Kick-off memo: tracked rescue robot with manipulator arm

Regional emergency services want a remotely driven tracked robot with an arm and gripper, so that crews can stay out of collapsed or contaminated buildings. Each service orders one or two, set up for its own tools. We expect to build 12 a year.

The arm must carry 15 kg at full forward reach, and reach at least 1.4 m from its shoulder. The gripper must take objects up to 180 mm across. With the load held ahead, the robot must stand safely on a 10° slope. Customers' existing tools have the ISO 9409-1-50-4-M6 flange and must fit in place of the gripper.

It has to pass 800 mm doorways. Without the arm, the body may be 1.6 m long at most, to ride on the customers' van lifts, and the whole robot may weigh 260 kg. It should drive at 1.5 km/h or more, climb a 25° ramp with the arm folded and nothing in the gripper, and mount a 150 mm kerb.

The operator works over a cable, up to 120 m away, with radio as a second link. The cable must not hold the robot back at corners. Supply is 24 V at about 1,300 W, and a charge should last an hour of mixed driving and handling.

Expect rain, mud and hosing down afterwards. A stop button on the robot must cut every drive. If power fails, the arm must hold its load and the robot must stay put on a slope.

This is a premium product. Buyers pay for reliability, but they expect us to repair it for years, so parts that wear or fail must be reachable.

We are a small machining and welding shop. Tooling that 12 robots a year cannot pay for is out, and we cannot grind gear teeth or threads.

The designer's answer:

**What 15 kg asks of a narrow machine**

The payload weighs 147 N. Links of 625, 532 and 450 mm put the fingertips 1,607 mm from the shoulder and the grip 50 mm short of that, so the payload alone asks 147 × 1.557 = 229 N·m. With the arm's own weight I estimate 590 N·m at the shoulder. On a 10° slope the turret must hold 590 × sin 10° = 102 N·m.

A 260 kg robot on a 25° ramp needs 2,550 × sin 25° = 1,080 N, plus about 230 N of rolling drag: 1,310 N in all.

**Soft ground, a kerb and a doorway**

Four wheels with contact patches of 100 × 100 mm would press on rubble with 2,550 / 40,000 = 64 kPa. Two tracks 100 mm wide, with 560 mm between the end road wheels, press with 23 kPa.

The road wheels sit in two bogies a side, so they follow uneven ground. Their stops let the end wheels rise by only 1°, so that the hull stands on the end wheels when the load moves out. The front idler's axis is 197 mm above the ground, well over the kerb's edge. A 5 kN actuator tilts the idlers through levers.

Another 180 mm of wheelbase would steady the robot, but would use up the whole 1.6 m. I keep the short one and limit the arm's working area instead.

**Pull and speed at the sprockets**

Each track motor gives 76 N·m at 50 rpm. On the belt's cord line, 96.6 mm from the axis, that is 787 N, or 1,570 N for both. Thirteen teeth at 46.69 mm pitch give 30.3 m/min, or 1.8 km/h. The shaft runs in its own two taper roller bearings, so the gear head carries no track tension. The acetal sprocket is driven through six steel sleeves, which also take the screws' clamp.

A moulded track would need a mould for a loop 2.4 m long, for 24 tracks a year. I buy an endless belt, punched and with steel eyelets in its drive windows, and bond 52 small rubber lugs to it. One simple flat mould makes them all.

**Five joints that hold without power**

A linear actuator at the shoulder loses. On a 100 mm crank that swings 104.5°, its lever is down to 79 mm when the arm is level, so it must push 7.5 kN, and the cables have to go round the joint. A 40:1 worm set leaves the shaft hollow. It gives 53 × 40 × 0.39 = 827 N·m from rest, against 590. The worm's thrust is 590 / 0.08 = 7.4 kN, which a separately screwed cap holds even with the motor off.

The turret uses the same size of worm set: 13.5 × 40 × 0.39 = 210 N·m, against 102. Its crossed roller ring sees about 2 × 590 / 0.126 = 9.4 kN, against a static rating of 50.9 kN.

At the elbow that worm set would need 87 + 100 + 23 = 210 mm across. A strain wave reducer fits a 179 mm head and brings its own bearing. The payload asks 147 × 0.932 = 137 N·m, and about 240 with the forearm's weight by estimate. The reducer is rated at 294, and its motor gives 2.1 × 77/44 × 160 = 588 N·m before losses.

At the wrist the payload asks 147 × 0.4 = 59 N·m, and a small worm set gives 8.6 × 30 × 0.39 = 101. Roll gives 25 N·m, enough for 15 kg held 150 mm off centre (22 N·m).

All five motors have brakes. The upper arm is a welded 6061 tube, 186 mm across with a 3 mm wall. At 590 N·m it sees only 8 MPa, against a yield strength of about 115 beside the welds.

**A grip that stays shut**

A screw pulls a bronze nut that swings two parallel-link fingers, open to 217 mm. At 2,700 N on the nut, the weakest grip is with the jaws shut: 1,350 × 31.7 / 117.4 = 365 N a pad. With friction of 0.3, two pads hold 220 N, against 147. A gripper should hold twice its load, so the control program closes the jaws with their drive's 4,000 N peak: 220 × 4,000 / 2,700 = 326 N. The friction is a guess, so the grip on wet and muddy loads is to be tested. The screw locks itself. The gripper comes off at the ISO flange, but its screw stays in the wrist and stands 99 mm out of the flange.

**A cable that lies still**

With the drum at the console, the robot would drag 120 m of cable, 4.3 kg. At a friction of 0.4, three right-angle corners multiply 17 N to about 110 N. So the drum rides on the tail with 150 m and lays it down as the robot drives, except for the last five turns, which anchor it. A self-reversing screw guides the winding, and a bell mouth of 45 mm radius protects the 6 mm cable.

Inside the arm, cables run through the hollow turret, shoulder and elbow. At the wrist they lie in an open coil, and slip rings cross the roll joint and the drum. Upper arm, forearm and wrist have their own plugs.

**Current without fat wires**

Two 12 V, 40 Ah batteries stand in series. The arm and reel boards together draw 22.3 A at rated load, too much for 13 A contacts. I split them between two 15 A fuses, at 10.4 and 11.9 A. The stop button opens the main contactor and takes away the servo drives' enable and brake supply.

**Twelve a year from plate and bar**

The hull is laser-cut and bent 5052, with 10 mm sides. Its bearing seats are cut in line after welding, because welding moves them. The arm's housings are milled 6061, and most shafts are turned 42CrMo4. We hob the spur gears and buy the worm sets, since we cannot grind threads.

**Building it and getting back in**

The order is hull, lever drive, final drives, wheels and tracks, then electronics and batteries. The deck goes in with the turret already built on it. Rails, arm, gripper, reel and lids follow. For service, a clear guard opens the power bay. Guard, sill and rear lid come off for the batteries. The hand hole in each side of the hull lies behind a road wheel, so it serves only with that track and its rear bogie off.

**Check against the brief**

- Payload: shoulder, elbow and turret drives exceed the need on paper, and so does the wrist's if the hand's own weight, still to be added, asks under 42 N·m; lifting 15 kg at full reach is to be tested.
- Reach: met, 1,607 mm against 1,400. Grip opening: met, 217 mm against 180. Tool flange: missed for tools with a closed centre or more than 80 mm wide. Pilot and bolt circle fit, but the jaw screw must first be taken out, which means opening the wrist. The slip ring's outlet lies 4 mm below the face, because one standing 12 mm out would foul a wide tool; its lead can leave through the slot in the flange's rim. The heads of the ring's two screws still stand 1.7 mm out of the face, 44 mm from the axis, and must be countersunk, or a wide tool will not sit flat. The jaw screw must part inside the flange, with a bearing in the gripper to guide its outer half and take the pull. That coupling and its bearing have still to be worked out.
- 10° slope with the load ahead: missed in safety, as long as only the control program keeps the arm inside its limits. Standing itself is to be tested; I estimate tipping at 16°.
- Doorway: met, 722 mm over the rails against 800. Body length: met, 1,420 mm against 1,600.
- Mass: to be weighed. The pieces add up to about 230 kg, against 260.
- Speed: met, 1.8 km/h against 1.5. Ramp: the pull is met, 1,570 N against 1,310; balance is to be tested, and so is the lugs' grip, which needs a friction of tan 25° = 0.47. Kerb: the idler is high enough; climbing is to be tested.
- Cable: length met, about 147 m can leave the drum, against 120. Corners: to be tested; the nearly empty drum pays out only 0.52 m/s against the robot's 0.51, so the control program must slow the tracks if the reel lags. Radio: fitted, range to be tested.
- Power: met, since the control program holds the battery to 55 A (55 × 24 = 1,320 W). One hour's work: to be tested; the batteries hold 960 Wh nominal, less at a high current, and the mean current has still to be worked out.
- Rain and hosing: gaskets, seals and wipers are fitted; to be tested. The hood behind the shoulder is not tight and the reel's motor stands in the open, so both motors are bought sealed to IP66.
- Stop: met. The button cuts the tracks, arm, gripper and reel. The rear camera is fed through the button too, because its small pan motor would otherwise stay live; so it loses its picture at a stop.
- Holding: brakes and self-locking screws are fitted; to be proved on each robot. The brakes' torques are still to be had from the makers: on a 25° ramp each track needs 1,080 × 0.0966 / 2 = 52 N·m.
- Service access: met for the boards in elbow and forearm and under the rear lid. The wrist's board has two screws under the wrist's bridge, so that and the forearm's cable plate must come off first; a fixing that the lid bares is still to be designed. For batteries and power bay it is to be tested, since only 46 mm is free between guard and drum; larger jobs there mean taking the reel off. The turret's board and the computer lie under the deck, on a tray that slides out only after the batteries: to be tested. The lever actuator goes in before the deck, and its way out with the deck on is not shown yet. Cost: not costed.

The main weakness is the short wheelbase. Full reach is allowed only within 45° of straight ahead, then 900 mm to 110°, and 700 mm beyond that, on level ground only. The control program enforces this; no mechanical stop does. If it fails, the robot can tip onto someone, so a separate safety unit with its own joint and slope sensors must stop arm and tracks at these limits, and from there let them move only back inside. Its sensors, their places and the room that arm and tracks need to stop have still to be worked out. The control program also keeps the forearm and wrist motors from peaking together for long, because that would overload their fuse.

The model that follows has neither the parting jaw screw, the countersunk ring screws nor the safety unit, and all three hold up its release.

design.py (build123d, millimetres) builds the pieces and their assembly, and ends with product, the parts list, where each made piece names the folder of its shop programs. Its other words: bodies: what moves as one, the first standing still; joins: how the copies of a body hold; joints: a tree, each at 0 in the pose drawn; stops: copies that meet at the end of a range; loops: pins that close a linkage; couples: gears, screws, belts and cables; rolls: how it runs on the floor; cables: drawn only; order: each copy with the way it comes from, and how far; show: about six seconds of the product at work; along: threaded on before the wire is fixed; carries: the load of its use; yearly: how many are made in a year; spec: the ratings, loads, sizes and flows of such a product; drives: what moves each axis; tools: tool points with their payload; harnesses: wires and cables with their ends, holds and runs, cut to length. Part 1 of 6:

FILE: design.py
"""Tracked rescue robot with a five-axis arm, a parallel gripper and a tether reel."""
import math
from collections import defaultdict
from contextlib import contextmanager

from build123d import *


def polar(r, angle, at=(0, 0)):
    return (at[0] + r * math.cos(math.radians(angle)), at[1] + r * math.sin(math.radians(angle)))


def circle_of(count, pcd, start=0, at=(0, 0)):
    return [polar(pcd / 2, start + 360 * k / count, at) for k in range(count)]


def grid(us, vs):
    return [(u, v) for u in us for v in vs]


def corners(u, v, at=(0, 0)):
    return grid((at[0] - u, at[0] + u), (at[1] - v, at[1] + v))


# ---------------------------------------------------------------- standards
PITCH = {3: 0.5, 4: 0.7, 5: 0.8, 6: 1, 8: 1.25, 10: 1.5, 12: 1.75, 14: 2, 16: 2}
FINE = 1.5  # pitch of lock nuts and plugs
CLEARANCE, COUNTERBORE = {3: 3.4, 4: 4.5, 5: 5.5, 6: 6.6, 8: 9, 10: 11, 12: 13.5}, {4: 8.5, 5: 10.5, 6: 11}
CAP_HEAD = {3: (5.5, 2.5), 4: (7, 3), 5: (8.5, 4), 6: (10, 5), 8: (13, 6), 10: (16, 8)}  # ISO 4762: head, key
BUTTON_HEAD = {3: (5.7, 2), 4: (7.6, 2.5), 5: (9.5, 3), 6: (10.5, 4), 8: (14, 5), 10: (17.5, 6), 12: (21, 8)}  # ISO 7380: head, key
KEYS = {10: (3, 3, 1.8), 12: (4, 4, 2.5), 14: (5, 5, 3), 15: (5, 5, 3), 22: (6, 6, 3.5), 28: (8, 7, 4), 30: (8, 7, 4), 50: (14, 9, 5.5)}  # DIN 6885 by shaft: wide, high, sunk
TIGHT, PRESS, SLIP, BOND, LEAD_IN = 0.01, 0.03, 0.03, 0.1, 0.5  # k6 journal, N7 seat, running fit, gap for adhesive, chamfer
FIRM, EASY, HUB_PLAY, BUSH_FIT = 0.02, 0.02, 0.06, 0.04  # m6 journal; H7 seat; bore of a keyed hub over its nominal size; oversize of a bought bush
EDGE_BREAK = 0.3  # of cut edges that a hand meets

# ---------------------------------------------------------------- axes, as posed
SHOULDER_Z, UPPER_ARM, FOREARM, FINGER_TIP = 525, 625, 532, 450
ARM_LEAN, FOREARM_DROP, TOOL_RISE, TOOL_ROLL, FINGER_SPREAD = 9.5, 13.5, 21, 10, 12
FOREARM_Y, TOOL_Y = -87, 13  # forearm beside the upper arm; tool axis in the forearm
TURRET_STOP, SHOULDER_STOPS, ELBOW_STOPS, WRIST_STOP = 163, (-ARM_LEAN, 95), (-165, 35), 92
# Working envelope. From the joints' absolute encoders the controller limits the grip's distance from the turret axis
#   turret from straight ahead    reach          slope at which it tips with 15 kg
#   to 45 degrees                 full, 1557     16 degrees
#   45 to 110                     900            15
#   over 110                      700            7: level ground only; the mass centre stays 64 inside the rear wheels

# ---------------------------------------------------------------- hull
HULL_Y, SIDE_T, FLOOR_T, DECK_T, LID_T = 185, 10, 4, 12, 3
INNER_Y = HULL_Y - SIDE_T
TAIL_X, NOSE_X, BELLY_Z, DECK_Z = -675, 255, 85, 320
DECK_X, DECK_GAP, LEDGE_Y, LEDGE_SCREW_X, NOSE_LEDGE_X, BAR_T = (-150, 160), 1.5, 162.5, (-108, 0, 108), (138.5, 178.5), 8
GASKET_T, GASKET = 1.5, 1  # closed-cell foam under every lid of the hull, free and squeezed
LID_Z = DECK_Z + GASKET + LID_T
LEDGE_W, LEDGE_H = 2 * (INNER_Y - LEDGE_Y), 12
NOSE_Z, NOSE_WALL_T, NOSE_TOP_T = (208, 286), 8, 5
NOSE_SLOPE = math.degrees(math.atan2(DECK_Z - NOSE_Z[1], NOSE_X - DECK_X[1]))
NOSE_LID_AT = [(52, -102), (52, 102)]
NOSE_LID_SCREWS, NOSE_LID_STUDS = corners(36, 62), grid([-17], (-10, -35))
SIDE_COVER_AT, SIDE_COVER_SCREWS, LID_BOSS_X = (-172, 150), circle_of(4, 98, 45), -202
FLOOR_LINE = [(TAIL_X, DECK_Z), (TAIL_X, 135), (-625, BELLY_Z), (35, BELLY_Z), (60, 188), (NOSE_X - NOSE_WALL_T, NOSE_Z[0])]
LID_FRONT, LID_CREASE, PANEL_LONG, PANEL_SLOPE = -132, -412, 225, 62
LID_SCREW_X, LID_DECK_SCREWS = (-170, -280, -390), grid([-141], (-60, 60))  # those in the deck
LID_LINE = [(LID_FRONT, LID_Z), (LID_CREASE, LID_Z), polar(PANEL_LONG, 180 - PANEL_SLOPE, (LID_CREASE, LID_Z))]
SWITCH_BOX, SWITCH_BOX_H, PANEL_HOLES = (54, 176, -70, 62), 20, grid((30, 190), (-180, 180))
SWITCH_AT, LAMP_AT, CHARGE_LAMP_AT, TETHER_SOCKET_AT = (112, -40), (84, 30), (135, 30), (155, -40)  # up and across the panel, on its box
CHARGE_SOCKET_AT, PROBE_SOCKET_AT, CLEAT_AT, CLEAT_SCREWS = (36, -52), (194, -3), (192, 48), grid([0], (-18, 18))
GUARD_X, GUARD_T, GUARD_SCREW_X = (-687, -468), 3, (-510, -577, -644)  # clear cover of the power bay
GUARD_REAR_SCREWS, GUARD_FRONT_SCREWS = (grid([x], (-150, -50, 50, 150)) for x in (GUARD_X[0] + 6, GUARD_X[1] - 7))
SILL_X, SILL_T, SILL_SCREW_X = (-483, -397), 6, (-455, -425)  # between rear lid and guard; it lifts out for the batteries
SILL_GLANDS, BREATHER_AT, STOP_GLAND_AT = {"Reel gland": (-448, -135), "Panel gland": (-448, 0)}, (-448, 135), (125, 296)
FLOOR_Z, BEARER_W, BEARER_H, BEARER_HOLE_Y, TRAY_T, UNIT_FOOT = BELLY_Z + FLOOR_T, 20, 15, 82.5, 5, 3.5
BATTERY, BATTERY_X, STRAP_FOOT = (197, 165, 170), -390, 112.5
TRAY_BEARERS, SHELF_BEARERS, SHELF_Z = (-250, 15), (-655, -532), 215
TRAY_Z = FLOOR_Z + BEARER_H
BOARD, BOARD_HOLES, BOARD_T, STANDOFF = (96, 58), corners(44, 25), 1.6, 6  # both boards share one outline
BUS_PINS, CAMERA_PINS = ["+24V", "CANH", "VIDEO_P", "GND", "CANL", "VIDEO_N"], ["CAM24", "GND", "VIDEO_P", "VIDEO_N"]
MOTOR_PINS = {c: [f"M1_{c}", "AUX24", f"BRAKE_{c}", f"M2_{c}", "+5V", f"A_{c}", f"B_{c}", "GND"] for c in "AB"}
BUS_CONTACT = 13  # amps a pin of the bus's sockets and plugs, Mini-Fit Plus HCS with AWG16
DRIVE_PLUGS = {"J1": ("bus in, Mini-Fit Plus HCS", (-28, -19.5), BUS_PINS), "J2": ("bus out, Mini-Fit Plus HCS", (28, -19.5), BUS_PINS),
               "J3": ("motor A", (-41, 0), MOTOR_PINS["A"]), "J4": ("motor B", (41, 0), MOTOR_PINS["B"]),
               "J5": ("angle A", (-8, -24), ["+5V", "GND", "CLOCK", "DATA_A"]), "J6": ("camera", (0, 24.5), CAMERA_PINS), "J7": ("angle B", (8, -24), ["+5V", "GND", "CLOCK", "DATA_B"])}
MAIN_PLUGS = {"J1": ("hull", (-40, 0), ["BATTERY", "+24V", "STOP", "CANH", "VIDEO_P", "GND", "STOP", "COIL", "CANL", "VIDEO_N"]),
              "J2": ("panel", (40, 0), ["BATTERY", "SWITCHED", "+24V", "CHARGE", "CANH", "LINE_A", "PROBE24", "GND", "LAMP", "GND", "CANL", "LINE_B"]),
              "J3": ("computer", (24, -21), ["+24V", "CANH", "VIDEO_P", "LINE_A", "GND", "CANL", "VIDEO_N", "LINE_B"]), "J4": ("camera", (0, 24.5), CAMERA_PINS)}
TRAY_BOARDS = {"main": (-190, -110), "reel": (-190, -30), "turret": (-60, -30)}
TRAY_WINDOWS, SHELF_WINDOWS = [(-235, -115, 102, 156), (-85, -15, 12, 75), (-118, -14, -152, -85)], [(-634, -550, -66, -24), (-634, -550, 78, 97)]  # lightening
TRAY_UNITS = {"Computer": ((-66, -120), 68), "Shoulder servo": ((-175, 60), 58)}  # middle, half the screw distance along x
SHELF_UNITS = {"Right servo": ((-592, -135), 58), "Left servo": ((-592, 135), 58), "Fuse block": ((-592, -45), 58),
               "Contactor": ((-592, 15), 36), "Main fuse": ((-592, 60), 42), "Brake chopper": ((-592, -88.5), 46)}
RAIL_D, RAIL_WALL, RAIL_Y, RAIL_Z, RAIL_BEND = 22, 1.5, 350, 338, 70
RAIL_X, RAIL_ENDS, RAIL_TURN = (-571, 171), (130, 187), 26  # bends; rear and front ends
STAY_D, FRONT_STAY_X, REAR_STAY_AT, STUB_X, STUB_LONG, COPE = 22, 144, (-528, 293), -235, 105, 6
FOOT_D, FOOT_LONG, STAY_PAD_T = 32, 20, 12  # 165 N m on a stay puts 13 kN in its M12, 65 MPa in the lug and 140 in the bar
STAY_SPAN = RAIL_Y - HULL_Y - FOOT_LONG
STAY_RISE = math.degrees(math.atan2(RAIL_Z - REAR_STAY_AT[1], STAY_SPAN))

# ---------------------------------------------------------------- running gear
TRACK_Y, TRACK_W, BAND_T, LUG_H, HORN_H, TRACK_PITCHES, WINDOW_D, WINDOW_Y = 265, 100, 10, 8, 14, 52, 25, 28
CORD_LINE, LUG_LONG, LUG_CROWN, HORN = 3, 38, 95, (22, 14)  # the middle of the belt's plies, from its inside; the guide horns
SPROCKET_AT, SPROCKET_R, SPROCKET_TEETH, SPROCKET_W, TOOTH_W = (-570, 150), 93.6, 13, 70, 14  # on the cord line, sprocket and track both have a pitch of 46.69
TOOTH_T, TOOTH_H, TOOTH_FLANK, TOOTH_PLAY = 16, 9.5, 15, 0.5  # thickness on the cord line, height, flank angle, play a side
SPROCKET_WEB, DRIVE_SLEEVE_D, DRIVE_SLEEVE_SUNK = 15, 10, 4
WHEEL_R, WHEEL_RIM, IDLER_R, IDLER_RIM, ROLLER_R = 83, 150, 70, 112, 45
WHEEL_IN, WHEEL_OUT, CAP_T = 10, 45, 2  # faces of a twin wheel's half, from the track's middle
BOGIE_X, BOGIE_Z, BOGIE_ARM, BOGIE_HALF = (-285, 95), 155, 90, 18
BOGIE_SWING, BUFFER_R, BUFFER_ANGLE, BUFFER_D = 4, 67, 122, 22  # the stop of each bogie
BOGIE_BIAS = (-3, 3)  # of each swing: the end wheels drop by 7 degrees but rise by only one, so the hull stands on them and not on the pivots alone
BOGIE_STOPS = [polar(BUFFER_R, BUFFER_ANGLE - bias, (x, BOGIE_Z)) for x, bias in zip(BOGIE_X, BOGIE_BIAS)]
BOGIE_DROP = BOGIE_Z - WHEEL_R - BAND_T - LUG_H
LEVER_AT, IDLER_AT, ROLLER_AT, LEVER_TIES = (BOGIE_X[1], BOGIE_Z), (262, 42), (-189, 103), [(21, 83), (79, 76)]  # from the lever's pivot
LEVER_IN, LEVER_T, LEVER_TIP, CROSS_D, AXLE_FLATS = 54, 10, 314, 30, 13
END_FLOAT, CROSS_SHIM = 0.2, 2  # the end washers seat on the shaft and leave each lever this float; the shims are chosen to suit the welded hull
CROSS_HALF, CROSS_BUSH_END = TRACK_Y + LEVER_IN + LEVER_T + END_FLOAT, TRACK_Y - LEVER_IN - LEVER_T - HULL_Y - CROSS_SHIM - 0.1
CRANK_HALF, CRANK_BOSS, CRANK_KEY, LEVER_KEY, LEVER_KEY_AT = 28, 34, 56, 40, 41
CRANK_PIN, ROD_PIN, LINK_IN, LINK_T, EYE_HALF = (42, -50), (350, 246), 14, 6, 13.5  # the links have 1 of end play on each pin
RAM_D, RAM_LONG, RAM_STROKE, ROD_END, SLEEVE_X = 35, 156, (-12, 11), -74, (180, 277)  # the ram's inner end
RAM_BUSH_X, RAM_BUSH_LONG, ACTUATOR_SCREWS, ACTUATOR_DEEP = (205, 250), 20, circle_of(4, 66, 45), 55
WIPER_D, WIPER_W = 45, 7  # in the sleeve's mouth: it keeps mud and water out of the ram's bushes and the actuator
CAP_SCREWS, SPROCKET_SCREWS, PIVOT_SCREWS = circle_of(3, 62), circle_of(6, 84), circle_of(3, 68)
DRIVE_SEAT, DRIVE_FLANGE, DRIVE_SCREWS, TRACK_MOTOR_SCREWS = 110, 142, circle_of(6, 126), circle_of(6, 88, 30)

# ---------------------------------------------------------------- worm sets: module, teeth, centres, the worm's diameter and length, the wheel's rim, face, hub, bore and keys
BIG_WORM = dict(m=4, teeth=40, centres=100, d=38, long=60, rim=174, face=30, hub=36, bore=50, keys=2, key=32)
SMALL_WORM = dict(m=2.5, teeth=30, centres=50, d=24, long=32, rim=84, face=18, hub=25, bore=28, keys=2, key=20)
WORM_CASE, WORM_BEARING_AT, WORM_SEAT, WORM_FLANGE, WORM_SCREWS = 96, 89, 47, (31, 27, 7), corners(24, 20)
SMALL_BEARING_AT, WORM_HEXAGON = 24, 8
HYPOID_HALF, HYPOID_DEEP, HYPOID_SCREWS, THRUST_CAP_T, CAP_BORE = 39, 70, grid((-33, 33), (-9, 31)), 12, 41
SPLINES, SPLINE_MINOR, SPLINE_W, SPLINE_FLOOR, SPLINE_WASHER = 8, 46, 9, 21.2, 4  # the shoulder wheel's, ISO 14 8 x 46 x 50: 100 MPa on six flanks at the peak torque
SPLINE_PLAY = 0.06  # the shaft's splines are d10, the sliding fit of ISO 14
BACKLASH = 0.08  # of the module
BIG_ENCODER = dict(d=81, bore=40, thick=10, deep=25, long=35, screws=[(58, -14), (58, 14)])
SMALL_ENCODER = dict(d=41, bore=20, thick=8, deep=15, long=26, screws=[(31, -9), (31, 9)])

# ---------------------------------------------------------------- turret and shoulder
TURRET_PILOT, TURRET_FLANGE, TURRET_D, TURRET_SCREWS = 200, 262, 212, circle_of(6, 236, 30)
RING_Z, RING_H, RING_OUTER, RING_INNER = 352, 22, circle_of(10, 148), circle_of(10, 97)
TABLE_Z, TURRET_WORM_Z, CARRIER_Z = (382, 398), 277, 244
CARRIER_SCREWS, CARRIER_DOWELS = grid((-87, 87), (70, 133)), grid((-60, 60), [133])
DRIP_Z, DRIP_SCREWS, TURRET_PIN, TABLE_LIP = 254, grid((-35, 35), [64]), (-93.5, 0), 6
CHEEK_R, CHEEK_IN, NEAR_CHEEK, FAR_CHEEK, FORK_FLOOR, SHOULDER_WORM_Y = 88, 52, -112, 133, -90, 98
FORK_FOOT = TABLE_Z[1] - SHOULDER_Z
WAY_W, WAY_H, WAY_SEAL_T, MOTOR_LOOM_D = 32, 29, 10, 6.4  # cable ways under the fork; sealant shuts the rear one round the shoulder motor's loom
FORK_SCREWS, FORK_DOWELS, GEAR_LID_SCREWS = corners(62, 32), [(-30, 40), (62, 0)], circle_of(6, 204, 30)
GEAR_DRUM_R, GEAR_DRUM_Y, CHEEK_SCREW = 107, 66, (0, -97)
STOP_BAR_R, STOP_BAR_D, STOP_BAR_LONG = 73, 16, 140
SHOULDER_BEARING_Y, SHOULDER_ENCODER_Y = (60, 80), -92
SENSOR_BOX_Y, SENSOR_BOX_SCREWS = -157, [(-62, 46), (62, 46), (-56, -68), (56, -68)]
SENSOR_LID_SCREWS = [(-46, 77), (0, 77), (46, 77), *grid((-75, 75), (42, -2, -46)), (-48, -87), (48, -87)]
CABLE_CAP_SCREWS = circle_of(3, 67, 90)
CABLE_CAP_D, CABLE_CAP_LONG, CAP_TOP_SCREWS = 76, 92, (62, 80)
HOOD_Y, HOOD_T, HOOD_REAR, HOOD_FRONT, HOOD_SILL, HOOD_TOP = 140, 2, -201, -92, -78, 117  # from the shoulder axis
HOOD_LOW = FORK_FOOT - 3
HOOD_LINE = [(HOOD_REAR, HOOD_LOW), (HOOD_REAR, 33), (-100, HOOD_TOP), (-62, HOOD_TOP)]
HOOD_FLOOR_LINE = [(HOOD_Y, HOOD_SILL), (HOOD_Y, HOOD_LOW), (-40, HOOD_LOW), (-HOOD_Y, HOOD_SILL - 1.85)]
HOOD_POSTS, BULKHEAD_SCREWS = [(-100, 17), (45, 17), (40, -106)], [(-95, -15), (-35, -104), (58.5, -8)]

# ---------------------------------------------------------------- upper arm and elbow: z runs from the shoulder to the elbow
ROOT_Y, ROOT_TOP, ROOT_SCREWS = 48, 130, grid((-67, 67), (-32, 0, 32))
ROOT_DOWELS, BLOCK_DOWELS = [(67, 16), (-67, -16)], grid((-56, 56), [-14])
ROOT_SIDE_SCREWS, NECK_FACE_SCREWS = [(-40, 84), (0, 96), (40, 84)], [*grid((-63, 63), [515]), *grid((-45, 45), [476])]
BARREL_D, BARREL_BORE, BARREL_Z = 186, 180, (144, 325)
BLOCK_Z, BLOCK_X, BLOCK_Y, BLOCK_SCREWS = (350, 448), 78, 50, grid((-50, 50), (-34, 6))
BLOCK_LID_SCREWS = [*grid((-73, 73), (362, 399, 436)), (0, 356), (0, 442)]
ELBOW_R, ELBOW_FACE, REDUCER_Y, REDUCER_OUT, REDUCER_IN = 89, -35, -14, 30, -48
REDUCER_SCREWS, OUTPUT_SCREWS, INPUT_SCREWS = circle_of(12, 158, 15), circle_of(12, 88, 15), circle_of(6, 55)
ELBOW_GEARS = dict(m=2, pinion=44, wheel=77)
ELBOW_MOTOR_Z = UPPER_ARM - ELBOW_GEARS["m"] * (ELBOW_GEARS["pinion"] + ELBOW_GEARS["wheel"]) / 2
ELBOW_MOTOR_Y, ELBOW_MOTOR_SCREWS, ELBOW_GEAR_Y, ELBOW_BOARD_AT, ELBOW_PORT = 42, circle_of(4, 44, 45), (53, 63), (-15, 400), (50, 418)
ELBOW_TEETH, ELBOW_GEAR_W = [y - REDUCER_Y + REDUCER_IN for y in ELBOW_GEAR_Y], ELBOW_GEAR_Y[1] - ELBOW_GEAR_Y[0]
CASE_WALL_Y, CASE_Y, TUBE_SCREWS, CASE_DOWELS = (65, 71), 98, circle_of(3, 52), grid((-67, 67), [494])
OUTPUT_PILOT, PILOT_LONG, OUTPUT_DOWEL = 70, 3, (0, 44)
DOWEL_SLOT_W, DOWEL_FLOAT = 6.05, 0.5  # the hub's slot for that dowel, and its room each way along the radius
CASE_SCREWS = [*(polar(84, a, (0, UPPER_ARM)) for a in (0, 60, 120, 180)), *grid((-67, 67), (530, 458)), (-64, 404), (20, 401)]
HORN_SCREWS, NECK_HALF = [(-65, 458), (-51, 458)], 72
MOTOR_CAP_SEAT, MOTOR_CAP_SCREW = 59, (ELBOW_FACE + 6.5, ELBOW_MOTOR_Z)

# ---------------------------------------------------------------- forearm: x runs from the elbow to the wrist
HUB_R, HUB_Y, HUB_NOSE, HUB_FLOOR = 60, 43, 88, 35
HUB_COVER_SCREWS = [polar(55.5, a) for a in (55, 115, 180, 245, 305)]
BOX_X, BOX_Z, BOX_Y, NECK_SCREWS = (168, 336), (-71, 79), 77, [polar(57, a + side) for a in (-30, 0, 30) for side in (0, 180)]
BOX_LID_SCREWS = [*grid((176, 252, 328), (-66.5, 74.5)), (173, 4), (331, -24)]
FORE_CAMERA_X, CAMERA_SCREWS, FORE_BOARD_AT = 239, [(0, -35), (0, 35)], (250, 0)
NEAR_PLATE_Y, FAR_PLATE_Y, WRIST_WORM_Y, WRIST_R, WORM_MOUTH = -34, 60, -55.5, 68, 44
NEAR_PLATE_SCREWS, FAR_PLATE_SCREWS = [(-66, -44), (-44, -44), (-48, 14)], [(68, -44), (68, 28), (68, 52)]
NEAR_PLATE_DOWELS, FAR_PLATE_DOWELS = [(-55, -57), (-66, 21)], [(68, -32), (68, 40)]  # the far ones are drawn into the box, and their plate then lifts off sideways
PRELOAD_CAP_Y, PRELOAD_CAP_D, PRELOAD_SCREWS, WRIST_SHIM = 73, 70, circle_of(4, 58, 45), 1
WRIST_COVER_H, LOOM_COVER_H, LOOM_ARM_Y, TRUNNION_NECK = 17, 35, (84, 93), 28
COIL_R, COIL_START, COIL_EXIT_Z = 38, -54, 46  # the wrist's loom lies in 1.4 turns round the pitch axis, which open and close as the wrist turns
SMALL_LID_SCREWS = grid([360], (47, 24, -20))
PLATE_LID_SCREWS = [(344, 73), (344, -24), (344, -64), (410, 68), (410, -57), (470, 63), (470, -50)]
WRIST_COVER_SCREWS, WRIST_DISC_SCREWS, WRIST_MOTOR_SCREWS = circle_of(6, 120, 30), circle_of(6, 66), corners(17, 16)

# ---------------------------------------------------------------- wrist and gripper: x runs along the tool
WRIST_Y, WRIST_FLOOR, WRIST_LID_Y, WRIST_REAR, WRIST_FRONT, WRIST_Z = 45, -34, 37, -102, 55, (-88, 98)
HAND_GEARS, ROLL_TEETH, JAW_TEETH = dict(m=1.5, pinion=26, wheel=42), (-13, -3), (5, 13)
HAND_MOTOR_Z = HAND_GEARS["m"] * (HAND_GEARS["pinion"] + HAND_GEARS["wheel"]) / 2
WRIST_TAIL, WRIST_PIN = (-143, 20), (0, -52)  # room of the roll motor; stop pin
HAND_FLANGE, HAND_MOTOR_SCREWS, HAND_WALL = (28, 20.5, 20), corners(23, 7), (11, 17)
HAND_MOTOR_X, GEAR_ROOM_X, SMALL_MOTOR_SCREWS = 22, 28, circle_of(4, 31, 45)
TRUNNION_SCREWS, RETAINER_SCREWS, ROLL_GEAR_SCREWS = [polar(26, side * a) for a in (35, 110, 160) for side in (-1, 1)], circle_of(4, 42, 45), circle_of(6, 29)
WRIST_LID_SCREWS = [(-97.5, 0), (-138.5, 32), (-132, 84), (-40, 87), (-30, -83.5), (-92, -83)]
BRIDGE_X, BRIDGE_SCREWS, BRIDGE_DOWELS = (-22, 23.7), grid((-14, 16), (88, -83.5)) + grid([18], (-20.5, 20.5)), grid([1], (88, -83.5))
WRIST_BOARD_AT, RING_LEAD_AT, TRUNNION_KEY_AT = (-41, 0), (31, 29), 22
ROLL_GEAR_PILOT, ROLL_GEAR_DOWELS = 21, circle_of(2, 29, 90)  # the dowels carry the roll's torque, with 67 MPa at its peak
TOP_COVER_X, POD_X, COVER_SCREW_IN = (-35, 43), (-88, -32), 7
NOSE_FACE, NOSE_END, NOSE_SCREWS, NOSE_DOWELS = 75, 92, grid((-33, 33), (-74, 72)), [(-36, -45), (36, 50)]
FLANGE_X, FLANGE_SCREWS, FLANGE_PILOT = (93, 101), circle_of(4, 50, 45), 31.5  # ISO 9409-1-50-4-M6
FLANGE_DOWEL, RING_SCREWS, RING_SOCKET_Z = (25, 0), [(-26, -35), (26, -35)], 44
FINGER_LINK, OUTER_PIVOT, INNER_PIVOT, TAIL_LONG, TAIL_ANGLE = 120, (182, 68), (208, 38), 44, -122
FINGER_RANGE = (-24, 32)  # shut to 217 open
PALM_Z, PALM_T, PALM_SCREWS, JAW_FACE = 24, 6, [(108, -40), (108, 40), (146, -62), (146, 62)], -36
JAW_WALL, PAD_T, FACING_T = 7, 5, 2
KNUCKLE = polar(FINGER_LINK, FINGER_SPREAD, OUTER_PIVOT)
JAW_PINS = [(0, 0), (INNER_PIVOT[0] - OUTER_PIVOT[0], INNER_PIVOT[1] - OUTER_PIVOT[1])]
JAW_LONG, PAD_SCREWS, JAW_SCREW_D = round(FINGER_TIP - KNUCKLE[0]), [(70, 0), (120, 0)], 14
JAW_THREAD, NUT_X, NUT_TIP_HALF = (134, 200), (-14, 14), 9
SCREW_BUSH_X, SCREW_BUSH_D, SCREW_BUSH_LONG = 73, 16, 15  # the jaw screw's second bearing, in the roll shaft: a load on one finger alone tilts the nut
SCREW_SEAL_X, SCREW_SEAL_D, SCREW_SEAL_W = 89, 24, 7  # closes the wrist round the jaw screw
HAND_CAMERA_X, HAND_CAMERA_SCREWS = (150, 222), [(160, 0), (210, 0)]

# ---------------------------------------------------------------- reel
BRACKET_T, REEL_PLATE_T, REEL_R = 8, 5, 138
REEL_Y = HULL_Y + BRACKET_T
REEL_OUT = REEL_Y + REEL_PLATE_T
DRUM_AT, GUIDE_SCREW_AT, GUIDE_ROD_AT, REEL_MOTOR_AT = (-652, 484), (-838, 484), (-817, 421), (-770, 382)
DRUM_FLANGE, DRUM_BARREL, DRUM_HALF, DRUM_T, WINDING_D, TETHER_D = 228, 140, 158, 5, 212, 6
REEL_TIES, GUARD_SCREWS = [(-645, 608), (-795, 608), (-918, 566)], [polar(125, a) for a in (46, 0, -46, -90)]
BRACKET_SCREWS, REEL_SCREWS = [(-640, 296), (-656, 266)], grid((-800, -752, -704), (353,))
STUB_SCREWS, REEL_HUB_SCREWS = circle_of(4, 56), circle_of(4, 58)
CHAIN_FLOOR, CHAIN_CASE_SCREWS = (164.5, 167.5), [(-768, 430), (-762, 502), (-712, 478)]
CHAIN_PITCH, CHAIN_ROLLER, CHAIN_Y, REEL_TEETH = 9.525, 6.35, 176, dict(drum=19, screw=34, motor=13)  # ISO 606 06B-1
GUIDE_LEAD, GUIDE_TRAVEL, GUIDE_NUT_SCREWS = 12, 154, circle_of(2, 50, 108)
GUIDE_SHIM = 2  # chosen to suit the reel's frame, so that the guide screw has its float at each end
THROAT_AT, THROAT_D, FAIRLEAD_DIP, FLARE_R, FLARES = (-80, 44), 13, 30, 7.5 * TETHER_D, (-25, 65)  # the fairlead, from the guide screw; the angles of its two mouths
FAIRLEAD_SEAT, CARRIAGE_HEAD = (-10, 8), 21  # along the fairlead from its throat; half the width of the head that holds it
CARRIAGE_Y = (-21, 9)  # from its fairlead, which so reaches the flange beside the chain case
STOP_AT = (-735, 600)  # stop button, outside the left reel plate
REAR_CAMERA_X, REAR_CAMERA_SCREWS = -730, [(-749, 596), (-730, 608), (-711, 596)]
AERIAL_AT, AERIAL_SCREWS, AERIAL_OUT = (-916, 508), [(-925, 478), (-907, 478)], 45
AERIAL_LINE, GUIDE_ROD_HALF = [(AERIAL_OUT + 12, 0), (0, 0), (0, -40)], REEL_OUT + 4.5


# ================================================================ sketches and features
# A feature along "X" takes its sketch in (y, z), along "Y" in (x, z), along "Z" in (x, y).
WAYS = {"+X": (1, 0, 0), "-X": (-1, 0, 0), "+Y": (0, 1, 0), "-Y": (0, -1, 0), "+Z": (0, 0, 1), "-Z": (0, 0, -1)}


def spot(point, level, axis):
    u, v = point
    return {"X": (level, u, v), "Y": (u, level, v), "Z": (u, v, level)}[axis[-1]]


def facing(way, at=(0, 0, 0), x=None):
    """A place at a point, with its z axis along the way."""
    x = x or ("+Y" if way[-1] == "X" else "+X")
    return Plane(at, x_dir=WAYS.get(x, x), z_dir=WAYS.get(way, way)).location


def outline(*points):
    """A polygon; a third number rounds that corner."""
    with BuildSketch(mode=Mode.PRIVATE) as sketch:
        flat = [p[:2] for p in points]
        Polygon(*(flat if turning(flat) > 0 else flat[::-1]), align=None)
        for u, v, radius in (p for p in points if len(p) == 3 and p[2]):
            fillet(sketch.vertices().sort_by_distance((u, v, 0))[0], radius)
    return sketch.sketch


def turning(points):
    return sum(a[0] * b[1] - a[1] * b[0] for a, b in zip(points, [*points[1:], points[0]]))


def rect(u0, u1, v0, v1, r=0):
    return outline((u0, v0, r), (u1, v0, r), (u1, v1, r), (u0, v1, r))


def disc(d, *points):
    with BuildSketch(mode=Mode.PRIVATE) as sketch:
        with Locations(*(points or [(0, 0)])):
            Circle(d / 2)
    return sketch.sketch


def hexagon(across):
    return outline(*circle_of(6, across / math.cos(math.pi / 6)))


def wraps(circles):
    """Angles at which a band meets and leaves each (u, v, r), given anticlockwise."""
    leave = [math.degrees(math.atan2(b[1] - a[1], b[0] - a[0]) - math.acos((a[2] - b[2]) / math.dist(a[:2], b[:2])))
             for a, b in zip(circles, [*circles[1:], circles[0]])]
    return [(leave[k - 1], leave[k - 1] + (leave[k] - leave[k - 1]) % 360) for k in range(len(circles))]


def wrapped(*circles):
    """The outline of a band round circles."""
    arcs = [[polar(c[2], a, c) for a in (meet, (meet + leave) / 2, leave)] for c, (meet, leave) in zip(circles, wraps(circles))]
    with BuildSketch(mode=Mode.PRIVATE) as sketch:
        with BuildLine():
            for k, arc in enumerate(arcs):
                Line(arcs[k - 1][2], arc[0])
                ThreePointArc(*arc)
        make_face()
    return sketch.sketch


def slot(a, b, wide):
    return wrapped((*a, wide / 2), (*b, wide / 2))


def arc_slot(at, r, start, span, wide):
    with BuildSketch(mode=Mode.PRIVATE) as sketch:
        SlotArc(Edge.make_three_point_arc(*(polar(r, start + span * k / 2, at) for k in range(3))), wide)
    return sketch.sketch


def band_runs(circles):
    """Each circle with the band's angles on it, the length of its arc and of the straight after it."""
    return [(c, meet, leave, math.radians(leave - meet) * c[2], math.dist(polar(c[2], leave, c), polar(after[2], leave, after)))
            for c, after, (meet, leave) in zip(circles, [*circles[1:], circles[0]], wraps(circles))]


def band_length(circles):
    return sum(arc + straight for *_, arc, straight in band_runs(circles))


def on_band(circles, share):
    """The point and outward angle at a share of the band's length."""
    left = share % 1 * band_length(circles)
    for c, meet, leave, arc, straight in band_runs(circles):
        if left <= arc:
            angle = meet + math.degrees(left / c[2])
            return polar(c[2], angle, c), angle
        if left <= arc + straight + 1e-6:
            return polar(left - arc, leave + 90, polar(c[2], leave, c)), leave
        left -= arc + straight


def pad(sketch, start, end, axis="Z", mode=Mode.ADD):
    plane = {"X": Plane.YZ.offset(start), "Y": Plane.XZ.offset(-start), "Z": Plane.XY.offset(start)}[axis]
    extrude(plane * sketch, amount=end - start, dir=WAYS["+" + axis], mode=mode)


def pocket(sketch, start, end, axis="Z"):
    pad(sketch, start, end, axis, Mode.SUBTRACT)


def spun(profile, edge=0):
    """The solid of a (diameter, z) profile about z, its square outside corners chamfered."""
    points = [Vector(d / 2, z) for d, z in profile]
    sense, broken = math.copysign(1, turning(profile)), []
    for before, here, after in zip([points[-1], *points], points, [*points[1:], points[0]]):
        a, b = here - before, after - here
        square = a.normalized().cross(b.normalized()).Z * sense > 0.99
        if edge and here.X and square and min(a.length, b.length) > 2.4 * edge:
            broken += [here - a.normalized() * edge, here + b.normalized() * edge]
        else:
            broken.append(here)
    return revolve(Plane.XZ * outline(*((p.X, p.Y) for p in broken)), Axis.Z, mode=Mode.PRIVATE)


def turn(*profile, edge=LEAD_IN, at=Location()):
    add(at * spun(profile, edge))


def steps(start, *sizes):
    """Profile points from a z and (diameter, z at which it ends) in turn."""
    starts = [start, *(z for _, z in sizes)]
    return [point for (d, end), begin in zip(sizes, starts) for point in ((d, begin), (d, end))]


def stepped(start, outside, inside=None, edge=LEAD_IN, at=Location()):
    """A turned body from the steps of its outside and of its bore."""
    turn(*steps(start, *outside), *steps(start, *(inside or [(0, outside[-1][1])]))[::-1], edge=edge, at=at)


def sink(points, profile, level, way):
    """Holes of a (diameter, depth) profile into the face at that level, which looks that way."""
    tool = spun([(0, 0), *((d, -deep) for d, deep in profile), (0, -profile[-1][1])])
    if points:
        add([facing(way, spot(p, level, way)) * tool for p in points], mode=Mode.SUBTRACT)


def drill(points, d, deep, level, way="+Z"):
    sink(points, steps(0, (d, deep)), level, way)


def seat(points, d, deep, level, way="+Z"):
    """A bore with a lead-in."""
    sink(points, [(d + 2 * LEAD_IN, 0), (d, LEAD_IN), (d, deep)], level, way)


def tap(points, m, deep, level, way="+Z"):
    drill(points, m, deep, level, way)


def clear(points, m, deep, level, way="+Z"):
    drill(points, CLEARANCE[m], deep, level, way)


def counterbore(points, m, deep, level, way="+Z", sunk=None):
    sink(points, steps(0, (COUNTERBORE[m], sunk or m + 1), (CLEARANCE[m], deep)), level, way)


def countersink(points, m, deep, level, way="+Z"):
    sink(points, [(2.24 * m, 0), (CLEARANCE[m], (2.24 * m - CLEARANCE[m]) / 2), (CLEARANCE[m], deep)], level, way)


def keyway_top(d):
    _, high, sunk = KEYS[d]
    return d / 2 + high - sunk + 0.3


def round_about(count):
    return [Rot(0, 0, 360 * k / count) for k in range(count)]


def keyway(d, start, end, axis="Z", count=1):
    """A hub's keyways, the first toward +x."""
    for turned in round_about(count):
        pocket(turned * rect(0, keyway_top(d), -KEYS[d][0] / 2, KEYS[d][0] / 2), start, end, axis)


def key_shape(d, middle, long):
    wide = KEYS[d][0]
    return slot((0, middle - (long - wide) / 2), (0, middle + (long - wide) / 2), wide)


def keyseat(d, middle, long, count=1):
    """Seats of keys in a shaft along z, the first toward +x."""
    sunk = KEYS[d][2]
    for way in circle_of(count, 2):
        floor = Plane((0, 0, 0), x_dir=(-way[1], way[0], 0), z_dir=(*way, 0)).offset(d / 2 - sunk)
        extrude(floor * key_shape(d, middle, long), amount=sunk + 1, dir=floor.z_dir, mode=Mode.SUBTRACT)


def add_key(d, middle, long):
    _, high, sunk = KEYS[d]
    pad(key_shape(d, middle, long), d / 2 - sunk, d / 2 - sunk + high, "X")


def folded(line, t, r):
    """The section of a sheet that lies to the left of a line, bent to an inside radius."""
    points = [Vector(*p) for p in line]
    ways = [(b - a).normalized() for a, b in zip(points, points[1:])]
    near, far = [], []
    for p, a, b in zip(points, [ways[0], *ways], [*ways, ways[-1]]):
        q, bend = p + Vector(-a.Y - b.Y, a.X + b.X) * t / (1 + a.dot(b)), round(a.cross(b).Z, 6)
        near.append((p.X, p.Y, bend and (r + t if bend > 0 else r)))
        far.append((q.X, q.Y, bend and (r if bend > 0 else r + t)))
    return outline(*near, *far[::-1])


def gear(m, teeth):
    """Involute teeth of 20 degrees, one of them on +x."""
    pitch, pressure = m * teeth / 2, math.radians(20)
    base, tip, root = pitch * math.cos(pressure), pitch + m, pitch - 1.25 * m

    def half(r):
        roll = math.acos(min(base / r, 1))
        return math.degrees((math.pi / 2 - BACKLASH) * m / 2 / pitch + math.tan(pressure) - pressure - math.tan(roll) + roll)

    radii = (root, pitch - 0.2 * m, tip)
    tooth = [[(r, -half(r)) for r in radii], [(tip, side * half(tip)) for side in (-1, 0, 1)], [(r, half(r)) for r in radii[::-1]],
             [(root, a) for a in (half(root), 180 / teeth, 360 / teeth - half(root))]]
    return Face(Wire([Edge.make_three_point_arc(*(polar(r, a + 360 * k / teeth) for r, a in arc)) for k in range(teeth) for arc in tooth]))


def worm_lead(worm):
    """Of a single-start, right-handed worm."""
    return math.pi * worm["m"]


def worm_gap(worm, height):
    """Width of the worm's groove at a height over its pitch line."""
    return worm_lead(worm) / 2 + 2 * height * math.tan(math.radians(20))


def cut_worm(worm):
    d, lead, m = worm["d"], worm_lead(worm), worm["m"]
    section = Plane.XZ * outline(*((d / 2 + h, side * worm_gap(worm, h) / 2) for h, side in ((-1.25 * m, -1), (1.2 * m, -1), (1.2 * m, 1), (-1.25 * m, 1))))
    groove = sweep(section, Edge.make_helix(lead, lead, d / 2), is_frenet=True, mode=Mode.PRIVATE)
    turns = math.ceil(worm["long"] / 2 / lead + 0.4)
    for k in range(-turns, turns):
        add(Pos(0, 0, k * lead) * groove, mode=Mode.SUBTRACT, clean=False)


def plate(sketch, t, holes=(), tapped=(), sunk=()):
    """A flat piece on z = 0 with (points, diameter) holes and (points, M) tapped or countersunk ones."""
    with BuildPart() as piece:
        pad(sketch, 0, t)
        for points, d in holes:
            drill(points, d, t, t)
        for points, m in tapped:
            tap(points, m, t, t)
        for points, m in sunk:
            countersink(points, m, t, t)
    return piece.part


def ring(bore, d, long, edge=LEAD_IN):
    with BuildPart() as piece:
        stepped(0, [(d, long)], [(bore, long)], edge)
    return piece.part


def both_sides(points):
    """Half an outline and its mirror image across the tool axis."""
    return [*points, *((p[0], -p[1], *p[2:]) for p in points[::-1])]


def moved(points, by):
    return [(u + by[0], v + by[1]) for u, v in points]


CENTRE = [(0, 0)]


# ================================================================ hull
def make_hull_side():
    with BuildPart() as side:
        pad(outline((TAIL_X, DECK_Z), (*FLOOR_LINE[1], 10), (*FLOOR_LINE[2], 10), (75, BELLY_Z, 20), (NOSE_X, NOSE_Z[0] - 2), (NOSE_X, NOSE_Z[1]), (DECK_X[1], DECK_Z)), 0, SIDE_T, "Y")
        pad(wrapped((FRONT_STAY_X, DECK_Z - 20, 32), (FRONT_STAY_X, RAIL_Z, FOOT_D / 2)), 0, SIDE_T, "Y")  # lug of the front stay
        pad(disc(DRIVE_FLANGE, SPROCKET_AT), 0, SIDE_T, "Y")
        drill([SPROCKET_AT], DRIVE_SEAT, SIDE_T, 0, "-Y")
        drill([LEVER_AT], 40, SIDE_T, 0, "-Y")
        drill([(BOGIE_X[0], BOGIE_Z)], 30, SIDE_T, 0, "-Y")
        tap(moved(DRIVE_SCREWS, SPROCKET_AT) + [(BOGIE_X[0] + v, BOGIE_Z + u) for u, v in PIVOT_SCREWS] + BRACKET_SCREWS, 8, SIDE_T, 0, "-Y")
        clear([REAR_STAY_AT, (FRONT_STAY_X, RAIL_Z)], 12, SIDE_T, 0, "-Y")
        clear(BOGIE_STOPS, 10, SIDE_T, 0, "-Y")
        drill([SIDE_COVER_AT], 84, SIDE_T, 0, "-Y")  # hand hole
        tap(moved(SIDE_COVER_SCREWS, SIDE_COVER_AT), 4, SIDE_T, 0, "-Y")
        pocket(rect(SILL_X[0] - 0.2, SILL_X[1] + 0.2, DECK_Z - SILL_T, DECK_Z), 0, SIDE_T, "Y")
        tap(grid(LID_SCREW_X + GUARD_SCREW_X, [SIDE_T / 2]), 4, 11, DECK_Z)
        tap(grid(SILL_SCREW_X, [SIDE_T / 2]), 4, 11, DECK_Z - SILL_T)
    return side.part


def make_side_cover():
    return plate(disc(110), 2, [(SIDE_COVER_SCREWS, CLEARANCE[4])])


def gasket(sketch, screws):
    return plate(sketch, GASKET_T, [(screws, CLEARANCE[4])])


def make_cover_gasket():
    return gasket(disc(110) - disc(84), SIDE_COVER_SCREWS)


def make_hull_floor():
    with BuildPart() as floor:
        pad(folded(FLOOR_LINE, FLOOR_T, 6), -INNER_Y, INNER_Y, "Y")
        drill([STOP_GLAND_AT], 12.3, FLOOR_T, TAIL_X, "-X")
    return floor.part


def deck_outline(gap):
    """At a gap from the sides, the stays' pads and the nose."""
    y, corner, front = INNER_Y - gap, FRONT_STAY_X - FOOT_D / 2 - gap, DECK_X[1] - gap
    return outline(*both_sides([(DECK_X[0], y), (corner, y), (corner, y - STAY_PAD_T), (front, y - STAY_PAD_T)]))


def make_deck():  # its bore and its dowels set the centres of the turret's worm and wheel
    return plate(deck_outline(DECK_GAP), DECK_T, [(CENTRE, TURRET_PILOT), (CARRIER_DOWELS, 8.02)], [(TURRET_SCREWS, 8), (LID_DECK_SCREWS, 4)],
                 [(CARRIER_SCREWS + grid(LEDGE_SCREW_X, (-LEDGE_Y, LEDGE_Y)), 8)])


def deck_seam():  # sealant fills the gap round the deck, which the ledges close from below
    return plate(deck_outline(0) - deck_outline(DECK_GAP), DECK_T)


def make_deck_ledge():
    with BuildPart() as ledge:
        pad(rect(-LEDGE_W / 2, LEDGE_W / 2, -LEDGE_H, 0), DECK_X[0], NOSE_LEDGE_X[0], "X")
        tap(grid(LEDGE_SCREW_X, [0]), 8, LEDGE_H, 0)
    return ledge.part


def make_nose_ledge():
    return plate(rect(*NOSE_LEDGE_X, -INNER_Y, INNER_Y), BAR_T)


def make_tail_ledge():
    return plate(rect(GUARD_X[0], TAIL_X, -HULL_Y, HULL_Y), BAR_T, tapped=[(GUARD_REAR_SCREWS, 4)])


def nose_opening():
    return rect(-28, 28, -54, 54, 10)

def make_nose_top():
    with BuildPart() as top:
        pad(rect(1.8, 100.5, -INNER_Y, INNER_Y), -NOSE_TOP_T, 0)
        for x, y in NOSE_LID_AT:
            pocket(Pos(x, y) * nose_opening(), -NOSE_TOP_T, 0)
            tap(moved(NOSE_LID_SCREWS, (x, y)), 4, NOSE_TOP_T, 0)
    return top.part


def make_nose_wall():
    return plate(rect(-INNER_Y, INNER_Y, NOSE_Z[0] - 2, NOSE_Z[1] - 4.6), NOSE_WALL_T, [([(0, ROD_PIN[1])], 52.4)])


def make_nose_sleeve():  # guides the ram and carries the actuator
    rear, front = SLEEVE_X
    with BuildPart() as sleeve:
        stepped(rear, [(78, rear + 10), (52, front)], [(40, RAM_BUSH_X[0]), (RAM_D + 4, RAM_BUSH_X[0] + RAM_BUSH_LONG), (RAM_D + 2, RAM_BUSH_X[1]),
                                                       (RAM_D + 4, front - WIPER_W), (WIPER_D, front)])
        tap(ACTUATOR_SCREWS, 6, 10, rear, "-Z")
    return sleeve.part


def make_nose_ridge():
    return plate(rect(3, 99, -24, 24, 4), NOSE_TOP_T)


def nose_lid_outline():
    return rect(-44, 44, -70, 70, 6)


def make_nose_lid():
    return plate(nose_lid_outline(), LID_T, [(NOSE_LID_SCREWS, CLEARANCE[4])], [(NOSE_LID_STUDS, 3)])


def make_nose_gasket():
    return gasket(nose_lid_outline() - nose_opening(), NOSE_LID_SCREWS)


def make_name_plate():
    return plate(rect(-32, 32, -52, 52, 2), 1)


def make_bearer():
    with BuildPart() as bearer:
        pad(rect(-BEARER_W / 2, BEARER_W / 2, 0, BEARER_H), -INNER_Y, INNER_Y, "Y")
        tap(grid([0], (-BEARER_HOLE_Y, BEARER_HOLE_Y)), 6, BEARER_H, BEARER_H)
    return bearer.part


def unit_screws(units):
    return [(x + side * half, y) for (x, y), half in units.values() for side in (-1, 1)]


def tray(bearers, tapped, windows=()):
    sheet = rect(bearers[0] - 10, bearers[1] + 10, 7 - INNER_Y, INNER_Y - 7, 8)
    return plate(sheet - [rect(*window, 8) for window in windows], TRAY_T, [(grid(bearers, (-BEARER_HOLE_Y, BEARER_HOLE_Y)), CLEARANCE[6])], tapped)


def make_electronics_tray():
    return tray(TRAY_BEARERS, [(unit_screws(TRAY_UNITS), 4), ([p for at in TRAY_BOARDS.values() for p in moved(BOARD_HOLES, at)], 3)],
                [*TRAY_WINDOWS, *((x - 37, x + 37, y - 30, y + 30) for x, y in TRAY_BOARDS.values())])


def make_power_shelf():
    return tray(SHELF_BEARERS, [(unit_screws(SHELF_UNITS), 4)], SHELF_WINDOWS)


def on_rim(xs):
    return grid(xs, (SIDE_T / 2 - HULL_Y, HULL_Y - SIDE_T / 2))


BAY_SCREWS, REAR_LID_SCREWS = on_rim(GUARD_SCREW_X) + GUARD_REAR_SCREWS + GUARD_FRONT_SCREWS, on_rim(LID_SCREW_X) + LID_DECK_SCREWS


def guard_outline():
    return rect(*GUARD_X, 0.5 - HULL_Y, HULL_Y - 0.5, 5)


def make_bay_guard():  # keeps rain, mud and tools off the terminals
    return plate(guard_outline(), GUARD_T, [(BAY_SCREWS, CLEARANCE[4])])


def make_guard_gasket():
    return gasket(guard_outline() - rect(TAIL_X + FLOOR_T, SILL_X[0], -INNER_Y, INNER_Y, 2), BAY_SCREWS)


def make_lid_gasket():
    return gasket(rect(LID_CREASE + 4, LID_FRONT, -HULL_Y, HULL_Y, 1) - rect(SILL_X[1], DECK_X[0], -INNER_Y, INNER_Y, 2), REAR_LID_SCREWS)


def make_bay_sill():  # its ends are bedded in sealant in the notches of the hull's sides
    return plate(rect(*SILL_X, -HULL_Y, HULL_Y), SILL_T, [(list(SILL_GLANDS.values()), 25.4), ([BREATHER_AT], 12.3)], [(GUARD_FRONT_SCREWS, 4)], [(on_rim(SILL_SCREW_X), 4)])


def make_battery_strap():
    with BuildPart() as strap:
        pad(rect(-STRAP_FOOT - 10, STRAP_FOOT + 10, -15, 15, 5), 0, 6)
        clear(grid((-STRAP_FOOT, STRAP_FOOT), [0]), 6, 6, 6)
    return strap.part


def panel_place():
    """On the raised part of the rear lid: x runs up it, z stands out of it."""
    x, z = polar(1, 180 - PANEL_SLOPE)
    return Plane((LID_CREASE, 0, LID_Z), x_dir=(x, 0, z), z_dir=(z, 0, -x)).location


def on_panel(point, high=0):
    return panel_place() * Pos(point[0], -point[1], high)


def switch_box_outline(wall=0):
    u0, u1, v0, v1 = SWITCH_BOX
    return rect(u0 + wall, u1 - wall, v0 + wall, v1 - wall, 10.5)


def make_rear_lid():
    sockets = [(u, -v) for u, v in (CHARGE_SOCKET_AT, PROBE_SOCKET_AT)]
    holes = PANEL_HOLES + moved(CLEAT_SCREWS, (CLEAT_AT[0], -CLEAT_AT[1]))
    with BuildPart() as lid:
        pad(folded(LID_LINE, LID_T, 4), -HULL_Y, HULL_Y, "Y")
        rim = lid.faces().filter_by(Axis.Y) + [lid.faces().sort_by(Axis.X)[-1], lid.faces().sort_by(Axis.Z)[-1]]
        chamfer([edge for edge in rim.edges() if edge.length > LID_T + 0.1], EDGE_BREAK)
        clear(REAR_LID_SCREWS, 4, LID_T, LID_Z)
        extrude(panel_place() * (switch_box_outline(5) + disc(16.3, *sockets) + disc(CLEARANCE[4], *holes)), amount=-LID_T, mode=Mode.SUBTRACT)
    return lid.part


def make_switch_box():
    (u, v), top = SWITCH_AT, SWITCH_BOX_H
    with BuildPart() as box:
        pad(switch_box_outline(), 0, top)
        pocket(switch_box_outline(3), 0, top - LID_T)
        pocket(rect(u - 18.5, u + 18.5, -v - 10.6, -v + 10.6, 2.1), 0, top)
        drill([(u, -v) for u, v in (LAMP_AT, TETHER_SOCKET_AT)], 16.5, LID_T, top)
        drill([(CHARGE_LAMP_AT[0], -CHARGE_LAMP_AT[1])], 10.3, LID_T, top)
    return box.part


def make_lead_cleat():
    return plate(rect(-8, 8, -26, 26, 3), 12, tapped=[(CLEAT_SCREWS, 4)])


def make_lid_boss():
    return plate(disc(32), 8)


def make_rail():
    rear, front = (RAIL_X[0], 0), (RAIL_X[1], 0)
    with BuildPart() as rail:
        with BuildLine() as path:
            FilletPolyline(polar(RAIL_ENDS[0], 180 - RAIL_TURN, rear), rear, front, polar(RAIL_ENDS[1], RAIL_TURN, front), radius=RAIL_BEND)
        with BuildSketch(Plane(path.line @ 0, z_dir=path.line % 0)):
            Circle(RAIL_D / 2)
            Circle(RAIL_D / 2 - RAIL_WALL, mode=Mode.SUBTRACT)
        sweep()
    return rail.part


def coped_bar(long):
    """A bar along z, coped to a rail that lies along x."""
    pad(disc(STAY_D), COPE, long)
    pocket(disc(RAIL_D + 0.1), -STAY_D, STAY_D, "X")


def make_front_stay():
    with BuildPart() as stay:
        coped_bar(STAY_SPAN)
    return stay.part


REAR_STAY_LONG = math.hypot(STAY_SPAN, RAIL_Z - REAR_STAY_AT[1])


def make_rear_stay():
    foot = Pos(0, 0, REAR_STAY_LONG) * Rot(STAY_RISE, 0, 0)
    with BuildPart() as stay:
        coped_bar(REAR_STAY_LONG + STAY_D)
        split(bisect_by=Plane(foot), keep=Keep.BOTTOM)
    return stay.part


def make_stay_foot():
    with BuildPart() as foot:
        turn((12, 0), (FOOT_D, 0), (FOOT_D, FOOT_LONG - 8), (FOOT_D - 3, FOOT_LONG), (12, FOOT_LONG))
    return foot.part


def make_stay_pad():  # doubles the front stay's lug and stands on the deck's ledges
    return plate(rect(-FOOT_D / 2, FOOT_D / 2, DECK_Z - DECK_T - RAIL_Z, 0) + disc(FOOT_D), STAY_PAD_T, [(CENTRE, CLEARANCE[12])])


def make_rail_stub():
    with BuildPart() as stub:
        coped_bar(STUB_LONG)
        pocket(disc(STAY_D - 2 * RAIL_WALL), 0, STUB_LONG)
    return stub.part


def bare_board():
    return plate(rect(-BOARD[0] / 2, BOARD[0] / 2, -BOARD[1] / 2, BOARD[1] / 2, 3), BOARD_T, [(BOARD_HOLES, 3.2)])


def make_drive_board():  # two H-bridges with brake outputs on the CAN bus
    return bare_board()


def make_main_board():  # controller, stop circuit and camera port
    return bare_board()


# ================================================================ running gear
def track_wheels(out=0):
    """What the track wraps, anticlockwise from the sprocket."""
    low = BOGIE_Z - BOGIE_DROP
    idler, roller = moved([IDLER_AT, ROLLER_AT], LEVER_AT)
    return [(*SPROCKET_AT, SPROCKET_R + out), (BOGIE_X[0] - BOGIE_ARM, low, WHEEL_R + out), (BOGIE_X[1] + BOGIE_ARM, low, WHEEL_R + out),
            (*idler, IDLER_R + out), (*roller, ROLLER_R + out)]


def track_places(shift):
    """One place a pitch on the belt's cord line: z outward, y across."""
    stations = (on_band(track_wheels(CORD_LINE), (k + shift) / TRACK_PITCHES) for k in range(TRACK_PITCHES))
    return [Pos(x, 0, z) * Rot(0, 90 - angle, 0) for (x, z), angle in stations]


def tooth_half(height):
    """Half the thickness of a sprocket's tooth at a height over its rim."""
    return TOOTH_T / 2 - (height - CORD_LINE) * math.tan(math.radians(TOOTH_FLANK))


def horn_outline(gap=0):
    long, wide = HORN
    return slot(((wide - long) / 2, 0), ((long - wide) / 2, 0), wide + gap)


def track_cord():
    """An endless belt, cured round on a drum. The flat sides of its oval eyelets lie on the flanks of the sprocket's teeth."""
    flank = [(tooth_half(h) + TOOTH_PLAY + flare, h - CORD_LINE) for h, flare in ((-2, 3), (1.5, 0), (BAND_T + 1, 0))]
    with BuildPart() as window:
        pad(outline(*flank, *((-x, z) for x, z in flank[::-1])), -WINDOW_D, WINDOW_D, "Y")
        pad(disc(WINDOW_D), -BAND_T, BAND_T, mode=Mode.INTERSECT)
    with BuildPart() as slit:
        pad(horn_outline(BOND), -BAND_T, BAND_T)
    with BuildPart() as cord:
        pad(wrapped(*track_wheels(BAND_T)) - wrapped(*track_wheels()), -TRACK_W / 2, TRACK_W / 2, "Y")
        with Locations(*track_places(0.5)):
            add(slit.part, mode=Mode.SUBTRACT)
        with Locations(*track_places(0)), Locations((0, -WINDOW_Y), (0, WINDOW_Y)):
            add(window.part, mode=Mode.SUBTRACT)
    return cord.part


def make_track_lug():
    """Bonded to the belt, and keyed to it by its guide horn, which passes through."""
    half, wide, tip = LUG_LONG / 2, TRACK_W / 2 - 1, -BAND_T - HORN_H
    pitch = band_length(track_wheels(CORD_LINE)) / TRACK_PITCHES
    with BuildPart() as lug:
        pad(outline((-half, 0), (half, 0), (half - 4, LUG_H), (4 - half, LUG_H)) & disc(2 * LUG_CROWN, (0, LUG_H - LUG_CROWN)), -wide, wide, "Y")
        pad(outline((-wide, 0), (wide, 0), (wide, 2), (wide - 13, LUG_H + 0.5), (13 - wide, LUG_H + 0.5), (-wide, 2)), -half, half, "X", Mode.INTERSECT)
        pocket(disc(WINDOW_D, *corners(pitch / 2, WINDOW_Y)), 0, LUG_H)
        pad(horn_outline(), tip, 0)
        for side in (-1, 1):
            pocket(outline((side * 12, -BAND_T), (side * 12, tip), (side * 5, tip)), -wide, wide, "Y")
    return lug.part


def make_sprocket():
    half = SPROCKET_W / 2
    tooth = outline(*both_sides([(SPROCKET_R - 3, tooth_half(-3)), (SPROCKET_R + TOOTH_H, tooth_half(TOOTH_H), 2.5)]))
    with BuildSketch() as teeth:
        Circle(SPROCKET_R)
        with PolarLocations(0, SPROCKET_TEETH):
            add(tooth)
        fillet([v for v in teeth.vertices() if abs(math.hypot(v.X, v.Y) - SPROCKET_R) < 0.01], 3.2)
    with BuildPart() as sprocket:
        stepped(TOOTH_W - half, [(2 * SPROCKET_R, -WHEEL_IN), (2 * (SPROCKET_R - HORN_H - 3), WHEEL_IN), (2 * SPROCKET_R, half - TOOTH_W)], edge=0)
        pad(teeth.sketch, -half, TOOTH_W - half)
        pad(teeth.sketch, half - TOOTH_W, half)
        seat(CENTRE, 136, 45, -half, "-Z")
        seat(CENTRE, 98.1, 10, 45 - half, "-Z")
        drill(SPROCKET_SCREWS, DRIVE_SLEEVE_D, SPROCKET_WEB, half)
    return sprocket.part


def make_drive_sleeve():  # takes its screw's clamp off the plastic, and bears on it with 4 MPa at the peak torque
    return ring(CLEARANCE[6], DRIVE_SLEEVE_D - SLIP, SPROCKET_WEB + DRIVE_SLEEVE_SUNK, 0.3)


def make_sprocket_cap():
    return plate(disc(112), 5, sunk=[(SPROCKET_SCREWS, 6)])


def make_drive_housing():  # z = 0 on the hull's side
    with BuildPart() as housing:
        stepped(-SIDE_T, [(DRIVE_SEAT - 0.06, 0), (DRIVE_FLANGE, 11), (74, 88)], [(62 - PRESS, 30), (56, 60), (62 - PRESS, 88)])  # 32007 bearings
        clear(DRIVE_SCREWS, 8, 11, 11)
        clear(TRACK_MOTOR_SCREWS, 6, 21, 11)
    return housing.part


def make_sprocket_shaft():
    with BuildPart() as shaft:
        stepped(2, [(35, 14), (35 + FIRM, 78), (45, 90), (98, 100)], [(22, 62), (0, 100)])
        keyway(22, 2, 51)
        drill(CENTRE, 64, 5, 100)
        sink(SPROCKET_SCREWS, steps(0, (DRIVE_SLEEVE_D, DRIVE_SLEEVE_SUNK), (6, 10)), 100, "+Z")  # seats of the drive sleeves, tapped below
        drill(TRACK_MOTOR_SCREWS, 7, 10, 100)  # a driver reaches the motor's screws through these
    return shaft.part


BOGIE_AXLES = grid((-BOGIE_ARM, BOGIE_ARM), [-BOGIE_DROP])
